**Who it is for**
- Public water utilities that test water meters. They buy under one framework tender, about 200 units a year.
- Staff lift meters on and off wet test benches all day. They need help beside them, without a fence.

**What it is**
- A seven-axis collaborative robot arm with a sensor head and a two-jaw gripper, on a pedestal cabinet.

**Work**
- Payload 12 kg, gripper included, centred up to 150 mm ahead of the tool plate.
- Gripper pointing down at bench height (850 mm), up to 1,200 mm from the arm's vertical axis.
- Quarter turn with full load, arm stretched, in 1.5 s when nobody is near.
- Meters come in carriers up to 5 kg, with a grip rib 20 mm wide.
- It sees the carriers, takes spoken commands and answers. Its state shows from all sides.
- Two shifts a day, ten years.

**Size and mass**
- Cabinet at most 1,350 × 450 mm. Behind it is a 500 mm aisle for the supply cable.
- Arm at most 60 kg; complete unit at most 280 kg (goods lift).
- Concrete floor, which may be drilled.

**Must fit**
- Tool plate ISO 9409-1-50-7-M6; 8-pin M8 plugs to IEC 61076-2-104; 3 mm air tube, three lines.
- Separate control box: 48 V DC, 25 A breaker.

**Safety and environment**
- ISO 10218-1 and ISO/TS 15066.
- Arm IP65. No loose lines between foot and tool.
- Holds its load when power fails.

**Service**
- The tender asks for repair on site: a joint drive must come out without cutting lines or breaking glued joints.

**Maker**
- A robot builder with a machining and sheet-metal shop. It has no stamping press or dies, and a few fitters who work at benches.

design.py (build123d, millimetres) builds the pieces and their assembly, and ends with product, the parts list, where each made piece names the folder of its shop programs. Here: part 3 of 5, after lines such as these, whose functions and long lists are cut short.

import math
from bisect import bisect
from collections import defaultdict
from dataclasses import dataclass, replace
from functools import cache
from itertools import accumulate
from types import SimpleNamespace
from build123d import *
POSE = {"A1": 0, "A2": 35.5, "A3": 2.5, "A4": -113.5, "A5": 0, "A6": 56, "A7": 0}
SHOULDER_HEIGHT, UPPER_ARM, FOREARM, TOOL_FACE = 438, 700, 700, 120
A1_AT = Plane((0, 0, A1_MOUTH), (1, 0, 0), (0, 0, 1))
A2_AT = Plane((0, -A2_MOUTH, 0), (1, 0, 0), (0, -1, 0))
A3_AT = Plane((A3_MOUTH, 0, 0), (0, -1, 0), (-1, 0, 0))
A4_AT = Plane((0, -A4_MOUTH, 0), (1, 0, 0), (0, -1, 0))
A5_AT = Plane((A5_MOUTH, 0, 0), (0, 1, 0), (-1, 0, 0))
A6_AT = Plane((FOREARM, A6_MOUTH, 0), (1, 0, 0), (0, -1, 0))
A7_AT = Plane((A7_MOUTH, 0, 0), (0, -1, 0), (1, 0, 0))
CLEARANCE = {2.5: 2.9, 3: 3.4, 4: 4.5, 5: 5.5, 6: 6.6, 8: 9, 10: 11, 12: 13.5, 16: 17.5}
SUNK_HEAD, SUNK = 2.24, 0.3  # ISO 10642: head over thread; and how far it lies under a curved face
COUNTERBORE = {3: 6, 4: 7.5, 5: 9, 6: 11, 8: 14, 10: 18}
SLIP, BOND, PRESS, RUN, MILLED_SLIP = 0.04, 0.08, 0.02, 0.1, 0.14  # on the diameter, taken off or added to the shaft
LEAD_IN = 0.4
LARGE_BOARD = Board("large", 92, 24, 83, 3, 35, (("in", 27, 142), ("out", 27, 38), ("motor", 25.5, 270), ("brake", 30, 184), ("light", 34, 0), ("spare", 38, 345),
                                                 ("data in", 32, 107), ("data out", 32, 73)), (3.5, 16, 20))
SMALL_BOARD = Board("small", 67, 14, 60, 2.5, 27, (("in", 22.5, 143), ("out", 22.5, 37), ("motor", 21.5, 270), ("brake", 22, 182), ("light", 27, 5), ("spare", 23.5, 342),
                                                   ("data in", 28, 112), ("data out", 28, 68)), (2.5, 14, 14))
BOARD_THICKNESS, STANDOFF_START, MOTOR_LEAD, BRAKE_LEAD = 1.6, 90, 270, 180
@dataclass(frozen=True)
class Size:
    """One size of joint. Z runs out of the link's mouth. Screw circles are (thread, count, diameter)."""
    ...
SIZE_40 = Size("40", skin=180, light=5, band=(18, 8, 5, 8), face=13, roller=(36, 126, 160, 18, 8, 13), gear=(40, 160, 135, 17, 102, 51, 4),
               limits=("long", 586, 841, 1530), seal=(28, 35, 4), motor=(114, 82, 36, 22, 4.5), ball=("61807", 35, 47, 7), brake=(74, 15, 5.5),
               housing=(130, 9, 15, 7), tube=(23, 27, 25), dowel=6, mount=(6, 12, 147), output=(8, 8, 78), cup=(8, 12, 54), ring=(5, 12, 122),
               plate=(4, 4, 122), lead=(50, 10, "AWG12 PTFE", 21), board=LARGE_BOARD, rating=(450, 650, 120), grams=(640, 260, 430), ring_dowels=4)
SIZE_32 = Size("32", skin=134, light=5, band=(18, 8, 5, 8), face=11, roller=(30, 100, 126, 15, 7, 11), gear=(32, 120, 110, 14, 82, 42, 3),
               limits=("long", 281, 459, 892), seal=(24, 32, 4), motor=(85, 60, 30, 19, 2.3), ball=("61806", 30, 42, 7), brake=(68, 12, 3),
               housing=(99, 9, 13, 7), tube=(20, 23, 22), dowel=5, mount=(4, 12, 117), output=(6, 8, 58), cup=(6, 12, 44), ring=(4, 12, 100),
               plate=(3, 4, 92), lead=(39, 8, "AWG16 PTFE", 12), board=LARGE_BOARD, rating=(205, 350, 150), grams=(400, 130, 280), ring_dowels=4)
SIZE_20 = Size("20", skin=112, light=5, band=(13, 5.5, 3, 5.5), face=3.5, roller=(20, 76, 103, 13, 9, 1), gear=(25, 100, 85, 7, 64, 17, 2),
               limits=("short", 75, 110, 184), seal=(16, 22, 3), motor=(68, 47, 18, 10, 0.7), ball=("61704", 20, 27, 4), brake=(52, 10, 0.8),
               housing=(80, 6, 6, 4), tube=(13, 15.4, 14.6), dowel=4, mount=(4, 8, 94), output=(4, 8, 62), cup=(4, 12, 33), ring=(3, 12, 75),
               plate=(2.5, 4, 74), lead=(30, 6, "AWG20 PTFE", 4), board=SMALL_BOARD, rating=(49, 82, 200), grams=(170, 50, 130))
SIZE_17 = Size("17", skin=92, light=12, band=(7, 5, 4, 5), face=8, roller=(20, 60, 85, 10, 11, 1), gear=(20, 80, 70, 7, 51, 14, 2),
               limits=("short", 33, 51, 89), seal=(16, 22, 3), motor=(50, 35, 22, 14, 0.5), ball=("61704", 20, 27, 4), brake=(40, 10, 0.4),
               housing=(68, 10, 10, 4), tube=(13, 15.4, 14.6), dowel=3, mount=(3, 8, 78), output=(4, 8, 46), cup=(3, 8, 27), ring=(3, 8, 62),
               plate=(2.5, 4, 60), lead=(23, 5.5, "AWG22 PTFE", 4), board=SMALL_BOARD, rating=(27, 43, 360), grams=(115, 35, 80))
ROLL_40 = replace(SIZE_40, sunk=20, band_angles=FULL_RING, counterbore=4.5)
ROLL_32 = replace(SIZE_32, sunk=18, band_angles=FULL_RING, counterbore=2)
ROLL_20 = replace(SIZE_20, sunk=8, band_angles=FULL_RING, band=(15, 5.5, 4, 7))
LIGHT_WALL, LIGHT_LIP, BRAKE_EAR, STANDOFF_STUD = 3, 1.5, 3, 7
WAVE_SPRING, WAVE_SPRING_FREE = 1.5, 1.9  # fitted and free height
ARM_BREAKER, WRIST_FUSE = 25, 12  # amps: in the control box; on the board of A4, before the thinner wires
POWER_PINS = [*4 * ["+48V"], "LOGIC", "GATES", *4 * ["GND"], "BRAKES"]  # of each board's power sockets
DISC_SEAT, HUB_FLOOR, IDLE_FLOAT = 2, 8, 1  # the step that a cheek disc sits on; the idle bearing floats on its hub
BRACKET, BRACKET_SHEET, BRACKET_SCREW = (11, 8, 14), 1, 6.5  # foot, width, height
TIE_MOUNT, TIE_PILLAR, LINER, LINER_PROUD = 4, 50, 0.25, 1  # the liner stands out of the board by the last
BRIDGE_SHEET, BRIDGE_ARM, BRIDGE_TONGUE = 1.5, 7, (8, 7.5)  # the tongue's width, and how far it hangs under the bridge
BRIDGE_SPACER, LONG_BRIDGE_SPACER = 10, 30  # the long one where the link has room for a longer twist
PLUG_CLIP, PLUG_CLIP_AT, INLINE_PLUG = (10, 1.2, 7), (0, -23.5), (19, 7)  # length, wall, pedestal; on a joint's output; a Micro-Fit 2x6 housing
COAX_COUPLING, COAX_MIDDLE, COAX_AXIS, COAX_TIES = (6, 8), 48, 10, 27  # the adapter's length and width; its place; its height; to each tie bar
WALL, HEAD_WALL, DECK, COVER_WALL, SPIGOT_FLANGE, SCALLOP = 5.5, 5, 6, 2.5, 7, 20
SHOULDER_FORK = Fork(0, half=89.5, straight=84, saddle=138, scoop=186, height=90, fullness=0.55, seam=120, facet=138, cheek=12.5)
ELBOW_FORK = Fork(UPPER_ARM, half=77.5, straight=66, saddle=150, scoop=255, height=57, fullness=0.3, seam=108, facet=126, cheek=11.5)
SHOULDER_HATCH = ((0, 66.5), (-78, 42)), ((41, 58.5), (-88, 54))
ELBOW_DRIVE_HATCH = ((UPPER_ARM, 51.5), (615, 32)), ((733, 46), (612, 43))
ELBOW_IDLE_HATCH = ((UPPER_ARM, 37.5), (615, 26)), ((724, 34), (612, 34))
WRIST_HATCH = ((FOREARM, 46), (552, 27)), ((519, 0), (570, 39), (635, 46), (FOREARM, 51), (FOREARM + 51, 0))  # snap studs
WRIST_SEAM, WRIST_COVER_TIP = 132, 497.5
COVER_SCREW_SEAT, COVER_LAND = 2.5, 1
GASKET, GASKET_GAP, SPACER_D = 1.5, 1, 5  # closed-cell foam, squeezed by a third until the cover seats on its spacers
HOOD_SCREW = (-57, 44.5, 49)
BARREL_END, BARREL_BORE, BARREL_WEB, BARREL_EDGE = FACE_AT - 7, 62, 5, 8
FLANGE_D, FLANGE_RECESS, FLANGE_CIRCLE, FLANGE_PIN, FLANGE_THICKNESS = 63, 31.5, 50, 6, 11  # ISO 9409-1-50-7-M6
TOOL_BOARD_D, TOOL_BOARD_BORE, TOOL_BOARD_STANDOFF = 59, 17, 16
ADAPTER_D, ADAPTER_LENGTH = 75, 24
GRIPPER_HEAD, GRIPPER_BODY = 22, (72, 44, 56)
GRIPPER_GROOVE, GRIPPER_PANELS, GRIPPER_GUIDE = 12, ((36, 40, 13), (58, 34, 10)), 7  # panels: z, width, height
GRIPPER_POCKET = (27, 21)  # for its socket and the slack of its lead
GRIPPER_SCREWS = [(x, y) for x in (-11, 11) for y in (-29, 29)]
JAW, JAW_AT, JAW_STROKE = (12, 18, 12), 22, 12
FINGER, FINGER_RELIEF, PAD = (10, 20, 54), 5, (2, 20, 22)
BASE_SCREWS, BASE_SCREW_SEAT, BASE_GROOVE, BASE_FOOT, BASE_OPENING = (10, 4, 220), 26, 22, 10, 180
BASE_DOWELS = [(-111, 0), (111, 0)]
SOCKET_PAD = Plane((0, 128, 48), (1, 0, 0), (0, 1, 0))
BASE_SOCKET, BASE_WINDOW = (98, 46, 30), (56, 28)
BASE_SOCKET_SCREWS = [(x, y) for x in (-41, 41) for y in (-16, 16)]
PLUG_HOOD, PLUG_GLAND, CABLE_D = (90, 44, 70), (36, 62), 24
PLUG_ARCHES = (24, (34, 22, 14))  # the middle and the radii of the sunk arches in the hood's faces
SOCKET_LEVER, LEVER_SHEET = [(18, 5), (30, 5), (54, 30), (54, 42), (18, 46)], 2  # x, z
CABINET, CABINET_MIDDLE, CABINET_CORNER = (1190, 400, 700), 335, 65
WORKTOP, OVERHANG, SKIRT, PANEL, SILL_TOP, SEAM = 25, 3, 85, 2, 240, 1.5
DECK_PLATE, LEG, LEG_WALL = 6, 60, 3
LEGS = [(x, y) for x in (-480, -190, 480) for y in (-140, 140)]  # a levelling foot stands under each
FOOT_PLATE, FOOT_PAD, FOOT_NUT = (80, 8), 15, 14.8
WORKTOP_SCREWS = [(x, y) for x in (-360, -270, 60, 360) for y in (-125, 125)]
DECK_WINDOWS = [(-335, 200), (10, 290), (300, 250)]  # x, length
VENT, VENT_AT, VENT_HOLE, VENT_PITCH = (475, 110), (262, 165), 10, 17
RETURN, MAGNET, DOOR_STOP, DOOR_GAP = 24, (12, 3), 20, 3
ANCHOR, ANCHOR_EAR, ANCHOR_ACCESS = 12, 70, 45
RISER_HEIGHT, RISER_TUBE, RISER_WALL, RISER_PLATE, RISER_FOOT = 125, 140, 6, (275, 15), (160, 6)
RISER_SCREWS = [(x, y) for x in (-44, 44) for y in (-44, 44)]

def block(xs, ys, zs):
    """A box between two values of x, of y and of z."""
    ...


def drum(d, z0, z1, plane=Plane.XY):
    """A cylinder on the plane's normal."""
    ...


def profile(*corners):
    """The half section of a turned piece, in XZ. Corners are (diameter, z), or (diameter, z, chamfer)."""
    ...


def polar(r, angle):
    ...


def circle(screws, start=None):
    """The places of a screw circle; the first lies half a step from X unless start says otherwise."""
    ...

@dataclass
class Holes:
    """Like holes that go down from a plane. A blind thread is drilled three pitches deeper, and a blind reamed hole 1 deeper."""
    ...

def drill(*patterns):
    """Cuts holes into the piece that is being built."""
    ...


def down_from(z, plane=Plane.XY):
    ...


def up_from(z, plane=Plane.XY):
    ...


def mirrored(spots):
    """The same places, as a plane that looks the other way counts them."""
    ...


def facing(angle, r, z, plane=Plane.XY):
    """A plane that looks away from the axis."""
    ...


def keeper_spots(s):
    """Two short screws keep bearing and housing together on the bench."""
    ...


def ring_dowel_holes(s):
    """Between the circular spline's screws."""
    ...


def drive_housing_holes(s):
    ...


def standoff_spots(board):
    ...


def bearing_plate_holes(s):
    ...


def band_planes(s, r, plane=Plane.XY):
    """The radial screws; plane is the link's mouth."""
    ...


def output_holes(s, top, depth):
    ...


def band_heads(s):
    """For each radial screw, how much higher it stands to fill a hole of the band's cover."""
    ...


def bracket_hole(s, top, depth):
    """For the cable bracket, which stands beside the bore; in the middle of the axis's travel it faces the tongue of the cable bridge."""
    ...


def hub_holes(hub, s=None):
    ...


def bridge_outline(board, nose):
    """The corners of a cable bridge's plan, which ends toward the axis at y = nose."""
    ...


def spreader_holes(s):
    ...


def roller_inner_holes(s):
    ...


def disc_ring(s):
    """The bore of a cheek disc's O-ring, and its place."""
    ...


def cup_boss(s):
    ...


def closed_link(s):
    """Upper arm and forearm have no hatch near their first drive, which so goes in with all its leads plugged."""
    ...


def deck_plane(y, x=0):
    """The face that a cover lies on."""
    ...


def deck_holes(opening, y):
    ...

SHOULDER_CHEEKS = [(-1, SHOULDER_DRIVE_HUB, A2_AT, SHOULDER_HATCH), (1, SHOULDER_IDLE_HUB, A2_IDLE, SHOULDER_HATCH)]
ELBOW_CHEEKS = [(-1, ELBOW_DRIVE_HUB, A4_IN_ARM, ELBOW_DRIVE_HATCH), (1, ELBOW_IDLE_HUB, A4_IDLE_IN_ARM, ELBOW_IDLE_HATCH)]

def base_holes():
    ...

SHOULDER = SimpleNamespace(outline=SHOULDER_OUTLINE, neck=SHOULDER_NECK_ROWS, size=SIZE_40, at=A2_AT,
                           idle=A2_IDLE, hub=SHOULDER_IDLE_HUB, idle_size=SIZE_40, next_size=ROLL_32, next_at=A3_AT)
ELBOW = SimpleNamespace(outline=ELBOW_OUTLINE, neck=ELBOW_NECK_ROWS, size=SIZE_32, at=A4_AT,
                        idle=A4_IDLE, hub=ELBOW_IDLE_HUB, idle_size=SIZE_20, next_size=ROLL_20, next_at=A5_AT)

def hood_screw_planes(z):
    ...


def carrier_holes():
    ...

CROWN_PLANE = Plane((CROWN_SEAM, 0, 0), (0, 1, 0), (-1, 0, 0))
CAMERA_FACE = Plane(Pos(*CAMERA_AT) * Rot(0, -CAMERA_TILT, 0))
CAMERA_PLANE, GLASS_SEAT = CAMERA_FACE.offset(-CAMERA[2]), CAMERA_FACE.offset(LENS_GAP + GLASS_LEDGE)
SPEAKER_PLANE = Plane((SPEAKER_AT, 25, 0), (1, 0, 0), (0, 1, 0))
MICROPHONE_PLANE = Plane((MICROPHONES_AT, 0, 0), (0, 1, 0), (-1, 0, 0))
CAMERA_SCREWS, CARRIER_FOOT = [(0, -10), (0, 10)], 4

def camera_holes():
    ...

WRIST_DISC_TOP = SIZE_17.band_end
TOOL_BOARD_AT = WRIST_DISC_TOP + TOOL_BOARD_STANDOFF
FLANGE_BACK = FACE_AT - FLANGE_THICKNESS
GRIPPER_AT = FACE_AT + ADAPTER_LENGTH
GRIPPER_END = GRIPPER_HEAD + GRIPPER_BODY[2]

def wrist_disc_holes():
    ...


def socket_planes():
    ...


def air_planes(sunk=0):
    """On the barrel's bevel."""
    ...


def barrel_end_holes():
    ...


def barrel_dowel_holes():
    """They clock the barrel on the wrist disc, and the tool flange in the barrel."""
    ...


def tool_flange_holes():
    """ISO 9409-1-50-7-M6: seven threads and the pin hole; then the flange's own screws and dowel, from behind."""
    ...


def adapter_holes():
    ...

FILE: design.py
def make_gripper():
    """A short lead joins the socket in its pocket to the one in the middle of the tool flange."""
    (pocket, floor), slot, z = GRIPPER_POCKET, JAW_AT + JAW[0] / 2, GRIPPER_GROOVE
    with BuildPart() as gripper:
        revolve(profile((0, -3), (FLANGE_RECESS - SLIP, -3, LEAD_IN), (FLANGE_RECESS - SLIP, 0), (ADAPTER_D, 0, 1),
                        (ADAPTER_D, z - 1), (ADAPTER_D - 1.6, z - 1), (ADAPTER_D - 1.6, z + 1), (ADAPTER_D, z + 1), (ADAPTER_D, GRIPPER_HEAD, 3), (0, GRIPPER_HEAD)))
        with BuildSketch(down_from(GRIPPER_HEAD - 4)):
            RectangleRounded(*GRIPPER_BODY[:2], 14)
        extrude(amount=GRIPPER_BODY[2] + 4)
        chamfer(gripper.edges().group_by(Axis.Z)[-1], 2)
        with BuildSketch(down_from(GRIPPER_END - GRIPPER_GUIDE)):
            RectangleRounded(*GRIPPER_BODY[:2], 14)
            RectangleRounded(GRIPPER_BODY[0] - 1.2, GRIPPER_BODY[1] - 1.2, 13.4, mode=Mode.SUBTRACT)
        extrude(amount=0.8, mode=Mode.SUBTRACT)
        for z, width, height in GRIPPER_PANELS:
            with BuildSketch(*(facing(angle, GRIPPER_BODY[1] / 2, z) for angle in (90, 270))):
                RectangleRounded(width, height, 2)
            extrude(amount=-0.8, mode=Mode.SUBTRACT)
        with Locations(facing(180, GRIPPER_BODY[0] / 2 - 2, GRIPPER_HEAD + 4)):
            Cone(11, 4, 32, align=(Align.CENTER, Align.CENTER, Align.MIN))
        add([drum(pocket, -3, floor), block((-slot, slot), (-JAW[1] / 2 - 0.05, JAW[1] / 2 + 0.05), (GRIPPER_END - 12, GRIPPER_END)),
             block((-slot, slot), (-13.05, 13.05), (GRIPPER_END - 12.05, GRIPPER_END - 5.95))], mode=Mode.SUBTRACT)
        drill(Holes(down_from(GRIPPER_HEAD), GRIPPER_SCREWS, CLEARANCE[4], GRIPPER_HEAD), Holes(down_from(GRIPPER_HEAD), GRIPPER_SCREWS, COUNTERBORE[4], 10, "flat"))
    return gripper.part


def jaw_holes():
    return Holes(facing(0, JAW_AT + JAW[0] / 2, JAW[2] / 2), [(-4.5, 0), (4.5, 0)], 4, 9, "tapped")


def make_jaw():
    """Drawn open, with the gripper's end at z = 0; its rack lies beside the other jaw's."""
    inner, outer = JAW_AT - JAW[0] / 2, JAW_AT + JAW[0] / 2
    with BuildPart() as jaw:
        add(block((inner, outer), (-JAW[1] / 2, JAW[1] / 2), (-12, JAW[2])))
        add(block((inner, outer), (-13, 13), (-12, -6)))
        add(block((-4, inner), (0.2, 6), (-12, -10)))
        add(block((inner, outer), (-6.2, 0), (-12, -9.8)), mode=Mode.SUBTRACT)
        drill(jaw_holes())
    return jaw.part


def finger_outline():
    """x, z: it lies on the jaw's outside and steps in over its end."""
    seat, step, tip = JAW_AT + JAW[0] / 2, JAW[2], FINGER[2]
    grip = JAW_STROKE + PAD[0]
    return [(seat, 1), (seat + 7, 1), (seat + 7, step + 12), (grip + FINGER[0], tip), (grip, tip), (grip, step), (seat, step)]


def finger_holes():
    jaw = jaw_holes()
    return [Holes(jaw.plane.offset(7), jaw.spots, COUNTERBORE[4], 4, "flat"), Holes(jaw.plane.offset(3), jaw.spots, CLEARANCE[4], 3)]


def make_finger():
    with BuildPart() as finger:
        with BuildSketch(Plane.XZ):
            Polygon(*finger_outline(), align=None)
            with Locations(finger_outline()[-1]):
                Circle(FINGER_RELIEF / 2, mode=Mode.SUBTRACT)
        extrude(amount=FINGER[1] / 2, both=True)
        drill(*finger_holes())
    return finger.part


def make_finger_pad():
    with BuildPart() as pad:
        with BuildSketch():
            RectangleRounded(PAD[1], PAD[2], 2)
        extrude(amount=PAD[0])
    return pad.part


# ================================================================ the arm's connector
def make_base_socket():
    """Its two locking levers are drawn shut, in one piece with it"""
    width, height, length = BASE_SOCKET
    with BuildPart() as socket:
        with BuildSketch():
            RectangleRounded(width, height, 6)
        extrude(amount=length)
        chamfer(socket.edges().group_by(Axis.Z)[-1], 2)
        for side in (1, -1):
            with BuildSketch(Plane.XZ):
                Polygon(*[(side * x, z) for x, z in SOCKET_LEVER][::side], align=None)
            extrude(amount=height / 2 + LEVER_SHEET, both=True)
            add(drum(7, -height / 2 - 3, height / 2 + 3, Plane((side * 24, 0, 11), z_dir=(0, 1, 0))))
        add(block((-width / 2, width / 2), (-height / 2, height / 2), (length, 2 * length)), mode=Mode.SUBTRACT)
        with BuildSketch():
            SlotOverall(BASE_WINDOW[0] - 1, BASE_WINDOW[1] - 1)
        extrude(amount=-2 * WALL)
        with BuildSketch(down_from(length)):
            SlotOverall(*BASE_WINDOW)
        extrude(amount=-15, mode=Mode.SUBTRACT)
        drill(Holes(down_from(length), BASE_SOCKET_SCREWS, CLEARANCE[4], length), Holes(down_from(length), BASE_SOCKET_SCREWS, 8, length - 4, "flat"))
    return socket.part


def make_arm_plug():
    width, height, length = PLUG_HOOD
    d, gland = PLUG_GLAND
    with BuildPart() as plug:
        with BuildSketch(Plane.XZ) as plan:
            Rectangle(width, length, align=(Align.CENTER, Align.MIN))
            fillet(plan.vertices().group_by(Axis.Y)[-1], 40)
        extrude(amount=height / 2, both=True)
        chamfer(plug.faces().filter_by(Axis.Y).edges(), 3)
        revolve(profile((0, length - 8), (d - 6, length - 8), (d - 6, length + 14), (d, length + 14), (d, length + 36, 2), (d - 7, length + 36),
                        (d - 7, length + 44), (d + 2, length + 44), (d + 2, length + gland, 3), (0, length + gland)))
        middle, radii = PLUG_ARCHES
        with BuildSketch(Plane.XZ.offset(height / 2), Plane.XZ.offset(-height / 2)):
            with Locations((0, middle)):
                for r, mode in zip(radii, (Mode.ADD, Mode.SUBTRACT, Mode.ADD)):
                    Circle(r, mode=mode)
                Rectangle(width, length, align=(Align.CENTER, Align.MIN), mode=Mode.INTERSECT)
        extrude(amount=1.5, both=True, mode=Mode.SUBTRACT)
        with BuildSketch(Plane.XZ):  # the cable clamp's ears and screws
            with Locations((0, length + gland - 9)):
                SlotOverall(d + 14, 12)
        extrude(amount=7, both=True)
        add([drum(7, -10, 7, Plane((side * (d / 2 + 2), 0, length + gland - 9), z_dir=(0, 1, 0))) for side in (1, -1)])
        with BuildSketch():
            SlotOverall(BASE_WINDOW[0] - RUN, BASE_WINDOW[1] - RUN)
        extrude(amount=-14)
    return plug.part


# ================================================================ stand
SKIN_X, SKIN_Y, SKIN_CORNER = CABINET[0] / 2 - OVERHANG, CABINET[1] / 2 - OVERHANG, CABINET_CORNER - OVERHANG
FLAT_X, FLAT_Y = SKIN_X - SKIN_CORNER, SKIN_Y - SKIN_CORNER
UNDER_TOP = CABINET[2] - WORKTOP
PANEL_HEIGHT, SILL_FOOT = UNDER_TOP - SKIRT, SKIRT + DECK_PLATE
DOOR = (FLAT_X - 1.5 * SEAM, UNDER_TOP - DECK_PLATE - SILL_TOP - DOOR_GAP)
RISER_LENGTH = RISER_HEIGHT - RISER_PLATE[1] - RISER_FOOT[1]


def worktop_holes():
    top = down_from(WORKTOP)
    return [Holes(top, [(x - CABINET_MIDDLE, y) for x, y in RISER_SCREWS], 12, WORKTOP, "tapped"), Holes(up_from(0), WORKTOP_SCREWS, 10, 15, "blind tapped")]


def make_worktop():
    with BuildPart() as top:
        with BuildSketch():
            RectangleRounded(*CABINET[:2], CABINET_CORNER)
        extrude(amount=WORKTOP)
        drill(*worktop_holes())
    return top.part


def make_deck_plate():
    """The top and the bottom of the welded frame"""
    with BuildPart() as deck:
        with BuildSketch():
            RectangleRounded(2 * (SKIN_X - PANEL), 2 * (SKIN_Y - PANEL), SKIN_CORNER - PANEL)
            for x, length in DECK_WINDOWS:
                with Locations((x, 0)):
                    RectangleRounded(length, 180, 30, mode=Mode.SUBTRACT)
            anchors = [(x - math.copysign(ANCHOR_EAR, x), y) for x, y in LEGS]
            for spots, d in ((LEGS, CLEARANCE[16]), (WORKTOP_SCREWS, CLEARANCE[10]), (anchors, ANCHOR_ACCESS)):
                with Locations(*spots):
                    Circle(d / 2, mode=Mode.SUBTRACT)
        extrude(amount=DECK_PLATE)
    return deck.part


def make_square_tube(side, wall, length):
    with BuildPart() as tube:
        with BuildSketch():
            RectangleRounded(side, side, 2 * wall)
            RectangleRounded(side - 2 * wall, side - 2 * wall, wall, mode=Mode.SUBTRACT)
        extrude(amount=length)
    return tube.part


def make_leg():
    return make_square_tube(LEG, LEG_WALL, PANEL_HEIGHT - 2 * DECK_PLATE)


def make_riser_tube():
    return make_square_tube(RISER_TUBE, RISER_WALL, RISER_LENGTH)


def make_flat_panel(width):
    """Panels lie with their outside on z = 0, and y up."""
    with BuildPart() as panel:
        with BuildSketch():
            Rectangle(width - 2 * SEAM, PANEL_HEIGHT, align=(Align.CENTER, Align.MIN))
        extrude(amount=PANEL)
    return panel.part


def make_end_panel():
    return make_flat_panel(2 * FLAT_Y)


def make_rear_panel():
    return make_flat_panel(2 * FLAT_X)


def make_corner_panel():
    with BuildPart() as corner:
        with BuildSketch(Plane.XZ):
            with Locations((0, SKIN_CORNER)):
                Circle(SKIN_CORNER)
                Circle(SKIN_CORNER - PANEL, mode=Mode.SUBTRACT)
            Rectangle(SKIN_CORNER, SKIN_CORNER, align=Align.MIN, mode=Mode.INTERSECT)
        extrude(amount=-PANEL_HEIGHT)
    return corner.part


def channel(height):
    """The section of a panel with a return along two opposite edges."""
    with BuildSketch(Plane.YZ) as section:
        with Locations((height / 2, RETURN)):
            RectangleRounded(height, 2 * RETURN, 2 * PANEL)
            RectangleRounded(height - 2 * PANEL, 2 * (RETURN - PANEL), PANEL, mode=Mode.SUBTRACT)
        Rectangle(height, RETURN, align=Align.MIN, mode=Mode.INTERSECT)
    return section.sketch


def make_door():
    """Its X is upright; it stands on the sill with the ends of its returns."""
    with BuildPart() as door:
        extrude(channel(DOOR[0]), DOOR[1] / 2, both=True)
    return door.part


def make_door_stop():
    """Carries a magnet that pulls on the door's inner face"""
    with BuildPart() as stop:
        with BuildSketch():
            Rectangle(DOOR_STOP, DOOR_STOP)
        extrude(amount=DOOR_STOP)
    return stop.part


def make_sill():
    with BuildPart() as sill:
        extrude(channel(SILL_TOP - SILL_FOOT), FLAT_X - SEAM, both=True)
        with BuildSketch():
            with Locations(*((way * VENT_AT[0], VENT_AT[1] - SILL_FOOT) for way in (1, -1))):
                RectangleRounded(*VENT, 4)
        extrude(amount=PANEL, mode=Mode.SUBTRACT)
    return sill.part


def make_grille():
    with BuildPart() as grille:
        with BuildSketch():
            RectangleRounded(VENT[0] + 20, VENT[1] + 20, 4)
            with GridLocations(VENT_PITCH, VENT_PITCH, int(VENT[0] / VENT_PITCH), int(VENT[1] / VENT_PITCH)):
                Circle(VENT_HOLE / 2, mode=Mode.SUBTRACT)
        extrude(amount=PANEL)
    return grille.part


def foot_pad_hole():
    return Holes(down_from(FOOT_PAD), [(0, 0)], 16, FOOT_PAD, "tapped")


def make_foot_pad():
    """Welded on under a leg"""
    with BuildPart() as pad:
        with BuildSketch():
            Rectangle(LEG, LEG)
        extrude(amount=FOOT_PAD)
        drill(foot_pad_hole())
    return pad.part

def make_levelling_foot():
    """The spindle turns in its plate."""
    d, t = FOOT_PLATE
    with BuildPart() as foot:
        with BuildSketch():
            Circle(d / 2)
            SlotCenterPoint((ANCHOR_EAR / 2, 0), (ANCHOR_EAR - 8, 0), 56)
        extrude(amount=t)
        revolve(profile((0, t), (34, t), (28, 18), (16, 18), (16, SKIRT + 30, 1.5), (0, SKIRT + 30)))
        drill(Holes(down_from(t), [(ANCHOR_EAR, 0)], CLEARANCE[ANCHOR], t))
    return foot.part


def make_foot_nut():
    with BuildPart() as nut:
        with BuildSketch():
            RegularPolygon(12, 6, major_radius=False)
            Circle(8, mode=Mode.SUBTRACT)
        extrude(amount=FOOT_NUT)
    return nut.part


def make_riser_foot():
    with BuildPart() as foot:
        with BuildSketch():
            RectangleRounded(RISER_FOOT[0], RISER_FOOT[0], 3)
            with Locations(*RISER_SCREWS):
                Circle(CLEARANCE[12] / 2, mode=Mode.SUBTRACT)
        extrude(amount=RISER_FOOT[1])
    return foot.part


def riser_plate_holes():
    top, t = down_from(RISER_PLATE[1]), RISER_PLATE[1]
    return [Holes(top, circle(BASE_SCREWS), 10, t, "tapped"), Holes(top, BASE_DOWELS, 8 - 1.5 * PRESS, t, "reamed")]


def make_riser_plate():
    with BuildPart() as plate:
        with BuildSketch():
            RectangleRounded(RISER_PLATE[0], RISER_PLATE[0], 5)
            RectangleRounded(RISER_TUBE - 22, RISER_TUBE - 22, 10, mode=Mode.SUBTRACT)
        extrude(amount=RISER_PLATE[1])
        drill(*riser_plate_holes())
    return plate.part


# ================================================================ where the links stand
BASE = Pos(0, 0, CABINET[2] + RISER_HEIGHT)
FORK = BASE * Rot(0, 0, 90 + POSE["A1"]) * Pos(0, 0, SHOULDER_HEIGHT) * Rot(0, -90, 0)
SHOULDER_BODY = FORK * Rot(0, POSE["A2"], 0)
UPPER = SHOULDER_BODY * Rot(POSE["A3"], 0, 0)
ELBOW_BODY = UPPER * Pos(UPPER_ARM, 0, 0) * Rot(0, POSE["A4"], 0)
FORE = ELBOW_BODY * Rot(POSE["A5"], 0, 0)
HEAD = FORE * Pos(FOREARM, 0, 0) * Rot(0, -POSE["A6"], 0)
TOOL = HEAD * A7_AT.location * Rot(0, 0, POSE["A7"])
STAND = Pos(CABINET_MIDDLE, 0, 0)


def point(frame, *at):
    return [round(v, 4) for v in (frame * Pos(*at)).position]


def way(frame, *along):
    return [round(v, 7) for v in ((frame * Pos(*along)).position - frame.position).normalized()]


@dataclass
class Drive:
    """An axis: its size, the mouth that its drive sits in, the link that houses it and the link on its output."""
    name: str
    size: Size
    mouth: Location
    housed: str
    driven: str
    outward: bool  # the output points toward the tool

    at = property(lambda d: d.mouth * Pos(0, 0, -d.size.sunk))
    out = property(lambda d: d.at * Rot(0, 0, POSE[d.name]))
    rotor = property(lambda d: f"{d.name} rotor")


A1, A2, A3, A4, A5, A6, A7 = DRIVES = [
    Drive("A1", ROLL_40, BASE * A1_AT.location, "base", "fork", True),
    Drive("A2", SIZE_40, SHOULDER_BODY * A2_AT.location, "shoulder", "fork", False),
    Drive("A3", ROLL_32, UPPER * A3_AT.location, "upper arm", "shoulder", False),
    Drive("A4", SIZE_32, ELBOW_BODY * A4_AT.location, "elbow", "upper arm", False),
    Drive("A5", ROLL_20, FORE * A5_AT.location, "forearm", "elbow", False),
    Drive("A6", SIZE_20, FORE * A6_AT.location, "forearm", "head", True),
    Drive("A7", SIZE_17, HEAD * A7_AT.location, "head", "tool", True)]

# ================================================================ putting it together
places, bodies, joins, screw_sizes = defaultdict(list), defaultdict(list, base=[]), [], {}
parts = defaultdict(SimpleNamespace)  # by axis: the copies that drives, couples and harnesses name


def put(piece, link, place):
    """Places a copy, and gives its name."""
    places[piece].append(place)
    bodies[link].append(f"{piece}-{len(places[piece])}")
    return bodies[link][-1]


def copies(piece, shape):
    return [place * shape for place in places[piece]]


def join(how, *pairs):
    joins.extend([a, b, how] for a, b in pairs)


def step(names, frame, travel, along=(0, 0, 1)):
    """A step of the order: it comes from along the frame's Z, or from the other side if travel is negative."""
    return {"put": [names] if isinstance(names, str) else names, "from": way(frame, *(math.copysign(1, travel) * v for v in along)), "travel": abs(travel)}


def group(name, first, *steps):
    return {"group": name, "steps": [{"put": [first] if isinstance(first, str) else first}, *steps]}


def screws(d, room, link, frame, holes, lift=0):
    """The step that drives the longest stock screws that fit; their heads lie on the holes' plane, or lifted above it."""
    length = max(n for n in (5, 6, 8, 10, 12, 14, 16, 20, *range(25, 75, 5)) if n <= room)
    screw_sizes[f"Screw M{d}x{length}"] = d, length
    return step([put(f"Screw M{d}x{length}", link, frame * place) for place in holes.places(lift)], frame * holes.plane.location, length + 15)


def dowel(link, frame, hole, seat):
    """The step that presses dowels into seat, the copy with those holes: to the floor of a blind one, or flush into one that goes through."""
    length = dowel_length(hole.d)
    pins = [put(f"Dowel {hole.d}x{length}", link, frame * place) for place in hole.places(-length if hole.kind == "reamed" else -hole.depth)]
    join("press", *((pin, seat) for pin in pins))
    return step(pins, frame * hole.plane.location, length + 10)


def dowel_length(d):
    return 2 * d + 2


def ball_bearing(name, outer_link, inner_link, place):
    return [put(f"Bearing {name} outer", outer_link, place), put(f"Bearing {name} inner", inner_link, place)]


def build_drive(d):
    """The steps that build a drive on the bench. Brake hub and wave generator are pressed on while the shaft's other end can be backed up."""
    s, at, out, p = d.size, d.at, d.out, parts[d.name]
    housing, p.stator, plate, spline, outer, seal, p.brake = (put(f"{piece} {s.name}", d.housed, at) for piece in (
        "Drive housing", "Stator", "Bearing plate", "Circular spline", "Roller bearing outer", "Lip seal", "Brake"))
    shaft, p.rotor, p.cam, inner_seal, brake_hub, disc, motor_ring = (put(f"{piece} {s.name}", d.rotor, at) for piece in (
        "Motor shaft", "Rotor", "Wave generator", "Inner seal", "Brake hub", "Brake disc", "Motor encoder ring"))
    p.inner, p.cup, tube, output_ring = (put(f"{piece} {s.name}", d.driven, out) for piece in (
        "Roller bearing inner", "Flexspline", "Cable tube", "Output encoder ring"))
    front, rear = (ball_bearing(s.ball[0], d.housed, d.rotor, at * Pos(0, 0, z)) for z in (s.floor, s.rear_ball - s.ball[3]))
    spring = put(f"Wave spring {s.ball[2]}", d.housed, at * Pos(0, 0, s.rear_ball - s.ball[3] - (WAVE_SPRING + WAVE_SPRING_FREE) / 2))
    posts = Holes(up_from(s.plate_end - BRAKE_EAR), mirrored(standoff_spots(s.board)), s.board.screw, standoff_length(s))
    standoffs = [put(f"Standoff M{s.board.screw}x{posts.depth}", d.housed, at * place) for place in posts.places()]
    p.board = put("Drive board elbow" if d is A4 else f"Drive board {s.board.name}", d.housed, at * up_from(s.board_at).location)
    bush = put(f"Lead bush {s.name}", d.housed, at * Pos(*polar(s.lead[0], MOTOR_LEAD)))
    liner = put(f"Tube liner {s.name}", d.driven, out)
    join("glue", (liner, tube), (p.stator, housing), (p.rotor, shaft), (motor_ring, brake_hub), (front[0], housing), (bush, plate))
    join("press", (p.cam, shaft), (brake_hub, shaft), (front[1], shaft), (rear[1], shaft), (seal, outer), (inner_seal, p.cam), (output_ring, tube))
    return [group(f"{d.name} shaft", shaft, step(p.rotor, at, -70), step(front, at, 30), step(rear, at, -40)),
            group(f"{d.name} output", [outer, p.inner], step(seal, at, 20), step(p.cup, at, -40), step(tube, at, -70), step(liner, at, 150),
                  screws(s.cup[0], s.gear[6] + s.clamp + min(s.roller[4] - 1, 2 * s.cup[0]), d.driven, out, roller_inner_holes(s)[1], s.gear[6] + s.clamp)),
            group(f"{d.name} drive", housing, dowel(d.housed, at, drive_housing_holes(s)[4], housing), step(p.stator, at, -50),
                  step(f"@{d.name} shaft", at, -80), step(spring, at, -40), step(plate, at, -40), step(bush, at, -15),
                  screws(s.plate[0], s.housing[3] + 2 * s.plate[0] + 1, d.housed, at, bearing_plate_holes(s)[0]),
                  step(p.cam, at, 50), step([p.brake, disc, brake_hub], at, -30), step(standoffs, at, -20), step(inner_seal, at, 50),
                  *(dowel(d.housed, at, holes, housing) for holes in ring_dowel_holes(s)), step(spline, at, 50),
                  screws(s.ring[0], s.gear[3] + 2 * s.ring[0] - 1, d.housed, at, drive_housing_holes(s)[1], s.gear[3]), step(f"@{d.name} output", at, 130),
                  screws(s.mount[0], s.rim - s.back + s.mount[0] + 1, d.housed, at, Holes(down_from(s.rim - s.mount[0]), keeper_spots(s), s.mount[0], 0)),
                  step(motor_ring, at, -20), step(output_ring, at, -15), *fit_spreader(d), step(p.board, at, -20),
                  *fasten_board(d, posts))]


def fit_spreader(d):
    s, at = d.size, d.at
    if s.board is SMALL_BOARD:
        return []
    holes = spreader_holes(s)[1]
    spreader, pad = put(f"Heat spreader {s.name}", d.housed, at), put("Gap pad", d.housed, at * Pos(0, 0, s.board_at))
    join("glue", (pad, spreader))  # tacky on that side
    return [step(spreader, at, -30), screws(3, holes.depth + s.housing[3] - 0.5, d.housed, at, holes), step(pad, at, -20)]


def bridge_spacer(s):
    return LONG_BRIDGE_SPACER if closed_link(s) or s is SIZE_17 else BRIDGE_SPACER


def bridge_frame(d):
    return d.at * Pos(0, 0, d.size.board_top - bridge_spacer(d.size))


def guard_edges(d):
    """On both flanks of the bridge's tongue, where hoses and camera line pass untied."""
    board, steps = d.size.board, []
    (x0, y0), (x1, y1) = bridge_outline(board, 0)[1:3]
    for side in (1, -1):
        flank = bridge_frame(d) * Pos(side * (x0 + x1) / 2, (y0 + y1) / 2, -BRIDGE_SHEET / 2) * Rot(0, 0, side * math.degrees(math.atan2(y1 - y0, x1 - x0)))
        guard = put("Edge guard", d.housed, flank)
        join("glue", (guard, parts[d.name].bridge))
        steps.append(step(guard, flank, 10, (0, 1, 0)))
    return steps


def fasten_board(d, posts):
    """Two spacers carry the cable bridge. In a closed link a long third one stands for the screw; the outgoing wires are tied to it."""
    s, p, at = d.size, parts[d.name], bridge_frame(d)
    screw, lift, height = s.board.screw, posts.depth + BOARD_THICKNESS, bridge_spacer(s)
    first, others = replace(posts, spots=posts.spots[:1]), replace(posts, spots=posts.spots[1:])
    spacers = [put(f"Standoff M{screw}x{height}", d.housed, d.at * place) for place in others.places(lift)]
    p.bridge, cap = put(f"Cable bridge {s.board.name}", d.housed, at), put("Bridge sleeve", d.housed, at * Pos(0, -s.board.bridge[0], 0))
    join("glue", (cap, p.bridge))
    steps = [step(spacers, d.at, -20), group(f"{d.name} bridge", p.bridge, step(cap, at, 15), *(guard_edges(d) if d is A5 else ())),
             step(f"@{d.name} bridge", at, -20), screws(screw, 6, d.housed, d.at, others, lift + height + BRIDGE_SHEET)]
    if not closed_link(s):
        return [screws(screw, 6, d.housed, d.at, first, lift), *steps]
    p.pillar = put(f"Standoff M{screw}x{TIE_PILLAR}", d.housed, d.at * first.places(lift)[0])
    return [*steps, step(p.pillar, d.at, -20)]


def standoff_length(s):
    return round(s.plate_end - BRAKE_EAR - s.board_at)


def fit_light(name, s, link, casting, at):
    p = parts[name]
    p.light, p.led = put(f"Light ring {s.name}", link, at), put(f"LED strip {s.name}", link, at)
    join("glue", (p.led, p.light))
    join("press", (p.light, casting))
    return [step(p.light, at, 25), step(p.led, at, 25)]


def fit_drive(d, casting):
    """The drive goes into its link; the light ring and its seal follow."""
    s, screw = d.size, d.size.mount[0]
    heads = Holes(down_from(s.rim - screw), circle(s.mount), screw, 0)
    steps = [step(f"@{d.name} drive", d.at, 180), screws(screw, s.rim - s.shoulder + screw + 3.5, d.housed, d.at, heads), *fit_light(d.name, s, d.housed, casting, d.mouth)]
    seal = put(f"Gap seal {s.name}", d.housed, d.mouth)
    join("glue", (seal, parts[d.name].light))
    return [*steps, step(seal, d.at, 25)]


def output_screws(d, top):
    """Outside the cup's boss their chamfered tips may pass the bearing's web."""
    s = d.size
    seat, past = top - s.counterbore, s.output[2] - s.output[0] > cup_boss(s)
    return screws(s.output[0], seat - s.face + min(s.roller[4] + past, 2 * s.output[0]), d.driven, d.out, output_holes(s, seat, 0))


def output_floor(d):
    return d.size.face + HUB_FLOOR if d in (A2, A4) else WRIST_DISC_TOP if d is A7 else d.size.flange_top


def clip_frame(d):
    return d.out * Pos(*PLUG_CLIP_AT, output_floor(d))


def bracket_frame(d):
    return d.out * bracket_hole(d.size, output_floor(d), 0).places()[0] * Rot(0, 0, STANDOFF_START) * Pos(-BRACKET_SCREW, 0, 0)


def fit_bracket(d):
    """No hand reaches the board in the elbow, so the bus parts at inline plugs on the outputs of A4 and A5."""
    at, p, steps = bracket_frame(d), parts[d.name], []
    if d in (A4, A5):
        p.clip = put("Plug clip", d.driven, clip_frame(d))
        join("glue", (p.clip, p.flange))
        steps = [step(p.clip, at, 40)]
    p.bracket, cap = put("Cable bracket", d.driven, at), put("Bracket sleeve", d.driven, at)
    join("glue", (cap, p.bracket))
    return [*steps, step(p.bracket, at, 30), step(cap, at, 20), screws(3, 5, d.driven, at, Holes(down_from(BRACKET_SHEET), [(BRACKET_SCREW, 0)], 3, 0))]


def under_deck(frame, y, x, side):
    return frame * deck_plane(y, x).location * up_from(-DECK).location * Pos(0, side, 0)


TIE_MOUNTS = {"foot": BASE * Pos(BASE_OPENING / 2 + 8, 0, BASE_FOOT) * Rot(0, 0, 90),
              "cheek": under_deck(UPPER, -ELBOW_FORK.seam, 577, 8), "deck": under_deck(FORE, WRIST_SEAM, 518, -9)}
COUPLINGS = {"fork": under_deck(FORK, -SHOULDER_FORK.seam, -124, 14), "upper arm": under_deck(UPPER, -ELBOW_FORK.seam, 578, -9),
             "forearm": under_deck(FORE, WRIST_SEAM, 519, 9)}


def bond_inside(piece, casting, link, at):
    """It goes in through the nearest opening."""
    name = put(piece, link, at)
    join("glue", (name, casting))
    moves = [(0, 0, 2), (0, 40, 0) if link == "base" else (18, 0, 0), (0, 0, -40)]
    return {"put": [name], "path": [point(Rot(*at.orientation), *move) for move in moves]}


def fit_tie_mount(name, casting, link):
    bonded = bond_inside("Tie mount", casting, link, TIE_MOUNTS[name])
    parts[name].mount = bonded["put"][0]
    return bonded


def coax_frame(link):
    return COUPLINGS[link] * Pos(COAX_MIDDLE, 0, 0) * up_from(0).location


def fit_hose_coupling(casting, link):
    """Hoses and camera link part under a cover of each link, so that a drive comes out without cutting them."""
    bonded = bond_inside("Hose coupling", casting, link, COUPLINGS[link])
    parts[link].hoses = bonded["put"][0]
    return bonded


def fit_coax_coupling(link):
    p = parts[link]
    p.coax = put("Coax coupling", link, coax_frame(link))
    join("clamp", (p.coax, p.hoses))
    return step(p.coax, coax_frame(link), 30)


def output_dowel(d):
    return dowel(d.driven, d.out, roller_inner_holes(d.size)[2], parts[d.name].inner)


def fit_flange(d):
    parts[d.name].flange = put("Head flange" if d is A6 else f"Output flange {d.size.name}", d.driven, d.out)
    return [output_dowel(d), step(parts[d.name].flange, d.at, 40), output_screws(d, d.size.flange_top), *fit_bracket(d)]


def band_screws(d):
    s, mouth = d.size, d.out * Pos(0, 0, d.size.sunk)
    heads = [mouth * plane.offset(rise).location for plane, rise in zip(band_planes(s, s.band_d / 2 - SUNK), band_heads(s))]
    steps = [step(put(f"Band screw M{s.band[2]}", d.driven, at), at, 30) for at in heads]
    if s.sunk:
        strip = put(f"Band cover {s.name}", d.driven, mouth)
        join("clamp", (strip, parts[d.name].flange))
        steps.append({"put": [strip], "in_place": "opened"})
    return steps


def build_joint_body(d, b, title, frame):
    """A shoulder or elbow body with all that goes between the cheeks."""
    casting, idle = put(f"{title} body", d.housed, frame), frame * b.idle.location
    bearing = ball_bearing(b.hub.bearing[0], d.housed, d.driven, idle * Pos(0, 0, b.hub.bearing_at))
    band, seal = (put(f"{title} idle {piece}", d.housed, idle) for piece in ("ring", "seal"))
    disc, o_ring = put(f"{title} cheek disc", d.driven, d.out), put(f"{title} disc O-ring", d.driven, d.out * Pos(0, 0, disc_ring(d.size)[1]))
    steps = [step(bearing, idle, -150 if b.hub.from_inside else 25), step(seal, idle, 20), *fit_drive(d, casting), step(o_ring, d.at, 20), step(disc, d.at, 20),
             *fit_light(f"{d.name} idle", b.idle_size, d.housed, casting, idle)]
    join("glue", (band, parts[f"{d.name} idle"].light), (bearing[0], casting))
    join("press", (seal, casting), (o_ring, parts[d.name].inner), (disc, o_ring))
    return group(d.housed, casting, *steps, step(band, idle, 20))


def close_fork(d, title, frame, cheeks):
    """The body slides between the cheeks, and the hubs are pushed in from both sides."""
    (_, drive_hub, drive_at, _), (_, idle_hub, idle_at, _) = cheeks
    drive, idle = frame * drive_at.location, frame * idle_at.location
    hub, liner = (put(f"{title} {piece}", d.driven, idle) for piece in ("idle hub", "hub liner"))
    driver = parts[d.name].flange = put(f"{title} drive hub", d.driven, drive)
    join("glue", (liner, hub))
    return [step(f"@{d.housed}", frame, 220, (1, 0, 0)), step(driver, drive, 50), output_dowel(d), output_screws(d, d.size.face + HUB_FLOOR),
            dowel(d.driven, drive, hub_holes(drive_hub, d.size)[1], driver),
            screws(drive_hub.screws[0], drive_hub.flange[1] + 11, d.driven, drive, hub_holes(drive_hub)[0]), *fit_bracket(d),
            step(hub, idle, 50), step(liner, idle, 50),
            screws(idle_hub.screws[0], idle_hub.flange[1] + 11, d.driven, idle, hub_holes(idle_hub)[0])]


def fit_gasket(title, casting, link, deck):
    gasket = put(f"{title} gasket", link, deck)
    join("glue", (gasket, casting))  # self-adhesive
    return step(gasket, deck, 50)


def fit_cover(title, casting, link, frame, opening, y):
    deck, holes = frame * deck_plane(y).location, deck_holes(opening, y)
    spacers = [put("Cover spacer", link, frame * place) for place in holes.places()]
    return [fit_gasket(title, casting, link, deck), step(spacers, deck, 10), step(put(f"{title} cover", link, frame), deck, 50),
            screws(3, 8, link, frame, holes, GASKET_GAP + COVER_SCREW_SEAT)]


def fit_wrist_cover(casting):
    deck, cover = FORE * deck_plane(WRIST_SEAM).location, put("Wrist cover", "forearm", FORE)
    studs, sockets = ([put(piece, "forearm", FORE * place) for place in deck_holes(WRIST_HATCH, WRIST_SEAM).places()] for piece in ("Snap stud", "Snap socket"))
    join("glue", *((socket, cover) for socket in sockets))
    join("snap", *zip(sockets, studs))
    return [fit_gasket("Wrist", casting, "forearm", deck), step(studs, deck, 15), group("wrist cover", cover, step(sockets, deck, -15)), step("@wrist cover", deck, 50)]


def build_barrel():
    barrel = put("Tool barrel", "tool", TOOL)
    sockets = [TOOL * plane.location for plane in (*socket_planes(), down_from(FLANGE_BACK))]
    ports = [TOOL * plane.location for plane in air_planes()]
    return group("barrel", barrel, *(step(put("Tool socket", "tool", at), at, 20) for at in sockets),
                 *(step(put("Air port", "tool", at), at, 15) for at in ports), step(put("Tool flange", "tool", TOOL), TOOL, 20),
                 *(dowel("tool", TOOL, hole, barrel) for hole in barrel_dowel_holes()), screws(4, BARREL_WEB + 5, "tool", TOOL, tool_flange_holes()[2], BARREL_WEB))


def fit_tool_end():
    posts = wrist_disc_holes()[0]
    return [output_dowel(A7), step(put("Wrist disc", "tool", TOOL), TOOL, 30), output_screws(A7, WRIST_DISC_TOP), *fit_bracket(A7),
            step([put(f"Standoff M2.5x{TOOL_BOARD_STANDOFF}", "tool", TOOL * place) for place in posts.places()], TOOL, 20),
            step(put("Tool board", "tool", TOOL * Pos(0, 0, TOOL_BOARD_AT)), TOOL, 20),
            screws(2.5, 6, "tool", TOOL, posts, TOOL_BOARD_STANDOFF + BOARD_THICKNESS),
            step("@barrel", TOOL, 50), screws(4, 30, "tool", TOOL, barrel_end_holes()[1])]


JAW_FRAMES = [TOOL * Pos(0, 0, GRIPPER_AT + GRIPPER_END) * Rot(0, 0, turn) for turn in (0, 180)]


def fit_gripper():
    at, pin = TOOL * Pos(0, 0, GRIPPER_AT), put("Tool dowel", "tool", TOOL * Pos(FLANGE_CIRCLE / 2, 0, FLANGE_BACK))
    join("press", (pin, "Tool flange-1"))
    steps = [step(pin, TOOL, 20), step(put("Gripper adapter", "tool", TOOL), TOOL, 20), screws(6, 16, "tool", TOOL, adapter_holes()[1]),
             step([put("Gripper", "tool", at), *(put("Jaw", f"jaw {k}", frame) for k, frame in enumerate(JAW_FRAMES, 1))], TOOL, 50),
             screws(4, 20, "tool", at, Holes(down_from(GRIPPER_HEAD - 10), GRIPPER_SCREWS, 4, 0))]
    for k, frame in enumerate(JAW_FRAMES, 1):
        grip = frame * facing(180, -JAW_STROKE - PAD[0], FINGER[2] - PAD[2] / 2).location
        finger, pad = put("Finger", f"jaw {k}", frame), put("Finger pad", f"jaw {k}", grip)
        join("glue", (pad, finger))
        steps += [step(finger, frame, 30, (1, 0, 0)), screws(4, 10, f"jaw {k}", frame, finger_holes()[1]), step(pad, frame, 30)]
    return steps


def build_sensors():
    carrier = put("Sensor carrier", "head", HEAD)
    camera, speaker, array = (HEAD * plane.location for plane in (CAMERA_PLANE, SPEAKER_PLANE, MICROPHONE_PLANE))
    join("glue", ("Loudspeaker-1", carrier), ("Microphone array-1", carrier), ("Speaker vent-1", "Speaker panel-1"),
         *((f"{piece}-1", "Hood-1") for piece in ("Microphone vent", "Crown", "Speaker panel", "Camera window")))
    glass, gasket = put("Cover glass", "head", HEAD * GLASS_SEAT.location), put("Lens gasket", "head", HEAD * CAMERA_FACE.location)
    inserts = [(put("Hood insert", "head", HEAD * plane.location), HEAD * plane.location) for plane in hood_screw_planes(HOOD_SCREW[1] - 0.1)]
    join("glue", (glass, "Camera window-1"), (gasket, "Camera window-1"))
    join("press", *((insert, "Hood-1") for insert, _ in inserts))
    return [group("window", put("Camera window", "head", HEAD), step(glass, camera, 20), step(gasket, camera, -20)),
            group("sensors", carrier, step(put("Camera", "head", camera), camera, 40), screws(3, 8, "head", camera, camera_holes(), 3),
                  step(put("Loudspeaker", "head", speaker), speaker, 20), step(put("Microphone array", "head", array), array, 20)),
            group("panel", put("Speaker panel", "head", HEAD), step(put("Speaker vent", "head", HEAD), speaker, -20)),
            group("hood", put("Hood", "head", HEAD), *(step(insert, at, 20) for insert, at in inserts),
                  step(put("Microphone vent", "head", HEAD * CROWN_PLANE.location), array, 20),
                  step(put("Crown", "head", HEAD), array, 20), step("@panel", speaker, 20), step("@window", camera, 20))]


def close_head():
    top = HEAD * MICROPHONE_PLANE.location
    return [step("@sensors", top, 30), screws(3, 10, "head", HEAD, carrier_holes(), CARRIER_FOOT), step("@hood", top, 130),
            *(step(put("Hood screw", "head", HEAD * plane.location), HEAD * plane.location, 25) for plane in hood_screw_planes(HOOD_SCREW[2]))]


def wall_frame(turn, x, y, z=SKIRT):
    """Stands a panel on the front of the cabinet, or on the side that turn brings there."""
    return STAND * Rot(0, 0, turn) * Plane((x, -y, z), (-1, 0, 0), (0, 1, 0)).location


def through_door(names, rise):
    return {"put": names, "path": [[0, 0, rise], [0, -CABINET[1], 0]]}


def build_stand():
    floor, roof = (put("Deck plate", "base", STAND * Pos(0, 0, z)) for z in (SKIRT, UNDER_TOP - DECK_PLATE))
    legs = [put("Leg", "base", STAND * Pos(x, y, SKIRT + DECK_PLATE)) for x, y in LEGS]
    pads = [put("Foot pad", "base", STAND * Pos(x, y, SKIRT - FOOT_PAD)) for x, y in LEGS]
    join("weld", *((pad, floor) for pad in pads))
    walls = [("Rear panel", wall_frame(180, 0, SKIN_Y)), *(("End panel", wall_frame(turn, 0, SKIN_X)) for turn in (90, 270)),
             *(("Corner panel", wall_frame(turn, -FLAT_X, SKIN_Y)) for turn in (0, 180)),
             *(("Corner panel", wall_frame(turn, -FLAT_Y, SKIN_X)) for turn in (90, 270))]
    panels = [(put(piece, "base", at), at) for piece, at in walls]
    front = wall_frame(0, 0, SKIN_Y, SILL_FOOT)
    sill = put("Sill", "base", front)
    grilles = [put("Grille", "base", wall_frame(0, side * VENT_AT[0], SKIN_Y - PANEL, VENT_AT[1])) for side in (-1, 1)]
    # MAG fillets on the frame, stitch welds inside the panels, spot welds on the grilles
    join("weld", *((piece, deck) for piece in (*legs, *(name for name, _ in panels)) for deck in (floor, roof)), (sill, floor), *((grille, sill) for grille in grilles))
    doors = [side * (DOOR[0] + SEAM) / 2 for side in (-1, 1)]
    catches = [(middle, holder, wall_frame(0, middle + x, SKIN_Y - PANEL, z)) for middle in doors for x in (-200, 200)
               for holder, z in ((sill, SILL_TOP + DOOR_STOP / 2), (roof, UNDER_TOP - DECK_PLATE - DOOR_STOP / 2))]
    stops = [put("Door stop", "base", at * Pos(0, 0, MAGNET[1])) for _, _, at in catches]
    join("weld", *((stop, holder) for stop, (_, holder, _) in zip(stops, catches)))
    steps = [group("sill", sill, step(grilles, front, 30)), {"put": [floor]}, step(pads, STAND, -30), step(legs, STAND, 30), step(roof, STAND, 30),
             *(step(name, at, -30) for name, at in panels), step("@sill", front, -40), step(stops, front, -40)]
    for k, (x, y) in enumerate(LEGS, 1):
        at = STAND * Pos(x, y, 0) * Rot(0, 0, 180 * (x > 0))
        nut = put("Foot nut", "base", at * Pos(0, 0, SKIRT - FOOT_PAD - FOOT_NUT))
        steps += [group(f"foot {k}", put("Levelling foot", "base", at), step(nut, STAND, 70)), step(f"@foot {k}", STAND, -60)]
    foot, tube, plate = (put(f"Riser {piece}", "base", Pos(0, 0, CABINET[2] + z)) for piece, z in (("foot", 0), ("tube", RISER_FOOT[1]), ("plate", RISER_HEIGHT - RISER_PLATE[1])))
    dowels = [put("Base dowel", "base", BASE * Pos(x, y, -12)) for x, y in BASE_DOWELS]
    join("weld", (tube, foot), (plate, tube))
    join("press", *((dowel, plate) for dowel in dowels))
    steps += [step(put("Worktop", "base", STAND * Pos(0, 0, UNDER_TOP)), STAND, 30),
              through_door(screws(10, 16, "base", STAND, Holes(up_from(UNDER_TOP - DECK_PLATE), WORKTOP_SCREWS, 10, 0))["put"], -200),
              group("riser", foot, step(tube, STAND, 20), step(plate, STAND, 20), step(dowels, STAND, 25)), step("@riser", STAND, 30),
              screws(12, 30, "base", Pos(0, 0, CABINET[2]), Holes(down_from(RISER_FOOT[1]), RISER_SCREWS, 12, 0))]
    magnets = [put("Door magnet", "base", at) for _, _, at in catches]
    join("glue", *zip(magnets, stops))
    steps.append(step(magnets, front, -30))
    for middle in doors:  # each is a panel on four magnets, and is hooked out at the gap over its top
        door = put("Door", "base", wall_frame(0, middle, SKIN_Y, SILL_TOP + DOOR[1] / 2) * Rot(0, 0, 90) * Pos(0, -DOOR[0] / 2, 0))
        join("magnet", *((door, magnet) for magnet, catch in zip(magnets, catches) if catch[0] == middle))
        steps.append(step(door, front, -40))
    return steps


def build_arm():
    steps = [bench for d in DRIVES for bench in build_drive(d)]
    base, upper, fore, head = put("Base", "base", BASE), put("Upper arm", "upper arm", UPPER), put("Forearm", "forearm", FORE), put("Head housing", "head", HEAD)
    socket = BASE * SOCKET_PAD.location
    steps += [build_joint_body(A2, SHOULDER, "Shoulder", SHOULDER_BODY),
              group("upper arm", upper, fit_tie_mount("cheek", upper, "upper arm"), *fit_drive(A3, upper), *fit_flange(A3), fit_hose_coupling(upper, "upper arm")),
              build_joint_body(A4, ELBOW, "Elbow", ELBOW_BODY),
              group("forearm", fore, fit_tie_mount("deck", fore, "forearm"), fit_hose_coupling(fore, "forearm"), fit_coax_coupling("forearm"),
                    *fit_drive(A5, fore), *fit_flange(A5), *fit_drive(A6, fore), *fit_flange(A6)),
              group("head", head, *fit_drive(A7, head)), build_barrel(), *build_sensors()]
    return [*steps, group(
        "arm", base, fit_tie_mount("foot", base, "base"), *fit_drive(A1, base), *fit_flange(A1), step(put("Base socket", "base", socket), socket, 30),
        screws(4, 12, "base", BASE, base_holes()["socket"], 4), step(put("Earth screw", "base", BASE * base_holes()["earth"].places(1)[0]), BASE, -20),
        step(put("Shoulder fork", "fork", FORK), A1.at, 30), *band_screws(A1), fit_hose_coupling("Shoulder fork-1", "fork"),
        *close_fork(A2, "Shoulder", FORK, SHOULDER_CHEEKS),
        step("@upper arm", A3.at, -30), *band_screws(A3), fit_coax_coupling("fork"), *close_fork(A4, "Elbow", UPPER, ELBOW_CHEEKS), fit_coax_coupling("upper arm"),
        step("@forearm", A5.at, -30), *band_screws(A5), step("@head", A6.at, 30), *band_screws(A6), *fit_tool_end(), *fit_gripper(), *close_head(),
        *(s for frame in (FORK, FORK * Rot(180, 0, 0)) for s in fit_cover("Shoulder", "Shoulder fork-1", "fork", frame, SHOULDER_HATCH, SHOULDER_FORK.seam)),
        *fit_cover("Elbow drive", upper, "upper arm", UPPER, ELBOW_DRIVE_HATCH, -ELBOW_FORK.seam),
        *fit_cover("Elbow idle", upper, "upper arm", UPPER, ELBOW_IDLE_HATCH, ELBOW_FORK.seam),
        *fit_wrist_cover(fore))]


PLUG = BASE * SOCKET_PAD.offset(BASE_SOCKET[2]).location


def build_cell():
    steps, foot = [*build_stand(), *build_arm(), step("@arm", BASE, 40)], base_holes()["foot"]
    steps += [{"put": [screw], "path": [[0, 0, 45], [x, y, 0]]} for screw, (x, y) in zip(screws(10, 40, "base", BASE, foot)["put"], foot.spots)]
    return [*steps, step(put("Arm plug", "base", PLUG), PLUG, 30)]


FREE_LENGTHS = {
    "A1 motor": [49], "A1 brake": [37], "A1 light": [183], "A2 motor": [49], "A2 brake": [37], "A2 light": [170], "A3 motor": [37], "A3 brake": [38],
    "A3 light": [165], "A4 motor": [37], "A4 brake": [38], "A4 light": [140], "A5 motor": [28], "A5 brake": [38], "A5 light": [115], "A6 motor": [28],
    "A6 brake": [38], "A6 light": [105], "A7 motor": [30], "A7 brake": [45], "A7 light": [110], "A2 idle light": [60], "A4 idle light": [42],
    "Earth": [100], "Tool socket 1": [62], "Tool socket 2": [66], "Tool socket 3": [80], "Gripper": [72], "Sensors": [100], "Loudspeaker": [45],
    "Camera": [75], "Power inlet": [135], "Power A1 to A2": [43, 169, 290, 162, 43], "Power A2 to A3": [140, 171.5, 66], "Power A3 to A4": [46, 290, 125],
    "Power A4 to A5": [175], "Power A5 to A6": [50, 315, 180], "Power A6 to A7": [31, 96, 82], "Power tail A4": [68, 142, 45],
    "Power tail A5": [68, 123.5, 55], "Power A7 to tool": [54, 130, 50], "Data inlet": [100], "Data A1 to A2": [45, 170, 285, 162, 45],
    "Data A2 to A3": [150, 170.5, 64], "Data A3 to A4": [45, 290, 122], "Data A4 to A5": [175], "Data A5 to A6": [45, 310, 200],
    "Data A6 to A7": [40, 97, 98], "Data tail A4": [72, 144, 44], "Data tail A5": [65, 126, 60], "Data A7 to tool": [60, 131, 50],
    "Air base": [150, 155, 170, 182], "Air shoulder": [112, 162, 332, 326], "Air elbow": [108, 143, 595], "Air wrist": [372, 134.5, 98, 98, 98],
    "Camera link base": [150, 155, 170, 190, 10.2], "Camera link shoulder": [10.2, 68, 162, 340, 332, 10.2],
    "Camera link elbow": [10.2, 63, 144, 610, 10.2], "Camera link wrist": [10.2, 120, 235, 10.2], "Arm cable": [1290]}
BRAIDED = [("A1", "A2"), ("pillar", "cheek"), ("cheek", "b"), ("pillar", "deck"), ("deck", "b")]  # where the wires don't twist
DATA_LINES = [("TXP", "yellow"), ("TXN", "orange"), ("RXP", "white"), ("RXN", "blue")]  # laid up as a star quad

RAILS = {"LOGIC": ("violet", 1.2), "GATES": ("grey", 0.3), "BRAKES": ("brown", 1.4)}  # colour, amps
TOOL_LINES = [("+24V", "brown"), ("GND", "blue"), ("RS485_A", "yellow"), ("RS485_B", "green"), ("TOOL_IN", "white"), ("TOOL_OUT", "grey")]  # six of the eight pins


def harness(name, after, ends, runs, wires=(), holds=None, cover=None, **more):
    """In a run, None stands for the next of the harness's free lengths."""
    lengths = iter(FREE_LENGTHS.get(name, ()))
    runs = [[next(lengths, 0) if item is None else item for item in run] for run in runs]
    return {"name": name, "after": after, "ends": ends, "holds": holds or {}, "wires": list(wires),
            "runs": [{"via": run, "cover": cover or "braid"} if cover or wires and (run[0], run[-1]) in BRAIDED else run for run in runs], **more}


def end(on, by, frame, at, out, row=(1, 0, 0), **more):
    return {"on": on, "by": by, "at": point(frame, *at), "out": way(frame, *out), "row": way(frame, *row), **more}


def socket(d, name, **more):
    if d is A4 and name in ("in", "out"):
        more["by"] = "solder"
    elif d.size.board is LARGE_BOARD and name in ("in", "out"):
        more["amps"] = 6.5  # Micro-Fit contacts for AWG18
    if name.endswith(("in", "out")):
        more["keyed"] = "by its label"
    return {"board": parts[d.name].board, "ref": f"J{[entry[0] for entry in d.size.board.sockets].index(name) + 1}", **more}


def over(d, name, height, share=1):
    """A point over a board's socket, or a share of the way there from the axis."""
    _, r, angle = next(entry for entry in d.size.board.sockets if entry[0] == name)
    return point(d.at, *polar(share * r, angle), d.size.board_at - height)


def bow(d, name):
    """The top of the bow from a socket to the cable bridge."""
    rise = 4 if d.size.board is SMALL_BOARD or "data" in name else 5 if d is A4 else 13
    return over(d, name, BOARD_THICKNESS + bridge_spacer(d.size) + rise + 4 * (bridge_spacer(d.size) > BRIDGE_SPACER), 0.45)


def wire_side(d):
    """On which side of the bore the wires lie: toward their sockets. The hoses lie opposite."""
    return 1 if d.outward else -1


def tie(d, line):
    """At the bracket on a joint's output."""
    side = {"power": 4 * (d is A7), "data": 4.5 + 2 * (d is A7), "air": 0 if d is A7 else -7, "coax": 7}[line]
    off = radius(d, line) + 0.4 + ((d, line) == (A7, "air"))
    return {"tie": parts[d.name].bracket, "at": point(bracket_frame(d), -off, -wire_side(d) * side, BRACKET[2] - (1 if (d, line) == (A7, "air") else 4)), "along": way(d.out, 0, 0, 1)}


def radius(d, line):
    """Of a bundle in an axis's cable tube."""
    return {"power": 3.1 if d in DRIVES[:4] else 1 if d is A7 else 2.2, "data": 1, "air": 3.1, "coax": 0.4}[line]


def on_tongue(d, line):
    large, small = {"power": (2, 2.2), "data": (6.8, 5.2), "air": (-4.5, -3), "coax": (-1.2, -0.2)}[line]
    return wire_side(d) * (large if d.size.board is LARGE_BOARD else small), radius(d, line) + 0.4 - d.size.board.bridge[0]


def on_bridge(d, line):
    """At the other end of the cable tube."""
    return {"tie": parts[d.name].bridge, "at": point(bridge_frame(d), *on_tongue(d, line), 1.5 if (d, line) == (A7, "air") else 4), "along": way(d.at, 0, 0, 1)}


def on_pillar(d, side, off):
    return {"tie": parts[d.name].pillar, "at": point(d.at, side, d.size.board.circle / 2 - off, d.size.board_at + 2 - TIE_PILLAR), "along": way(d.at, 0, 0, 1)}


def lane(d, line):
    """A bundle's way through a cable tube, toward the tool: it winds from its place on the tongue to its side of the output's bracket."""
    s, side, (x, y) = d.size, wire_side(d), on_tongue(d, line)
    near = math.hypot(x, y), STANDOFF_START + side * (math.degrees(math.atan2(y, side * x)) - 90), s.board_at
    far = s.tube[0] / 2 - 1 - radius(d, line), STANDOFF_START + POSE[d.name] - side * {"power": 0, "data": 45, "air": -75, "coax": 70}[line], s.face
    spots = [[a + (b - a) * t for a, b in zip(near, far)] for t in (0.05, 0.35, 0.65, 0.95)[::side]]
    return [point(d.at, *polar(r, angle), z) for r, angle, z in spots]


def power_wires(d):
    """The eleven wires that go to an axis's board; four share each pole of the motors' supply."""
    size, amps = ("AWG18", ARM_BREAKER / 4) if d in DRIVES[:4] else ("AWG22", WRIST_FUSE / 4)
    kinds = {"+48V": (size, "red", amps), "GND": (size, "black", amps), **{net: ("AWG24", *rail) for net, rail in RAILS.items()}}
    return [["WRIST>+48V" if (d, net) == (A5, "+48V") else net, f"a.{pin}", f"b.{pin}", "{} PTFE flex {}".format(*kinds[net]), kinds[net][2]]
            for pin, net in enumerate(POWER_PINS, 1)]
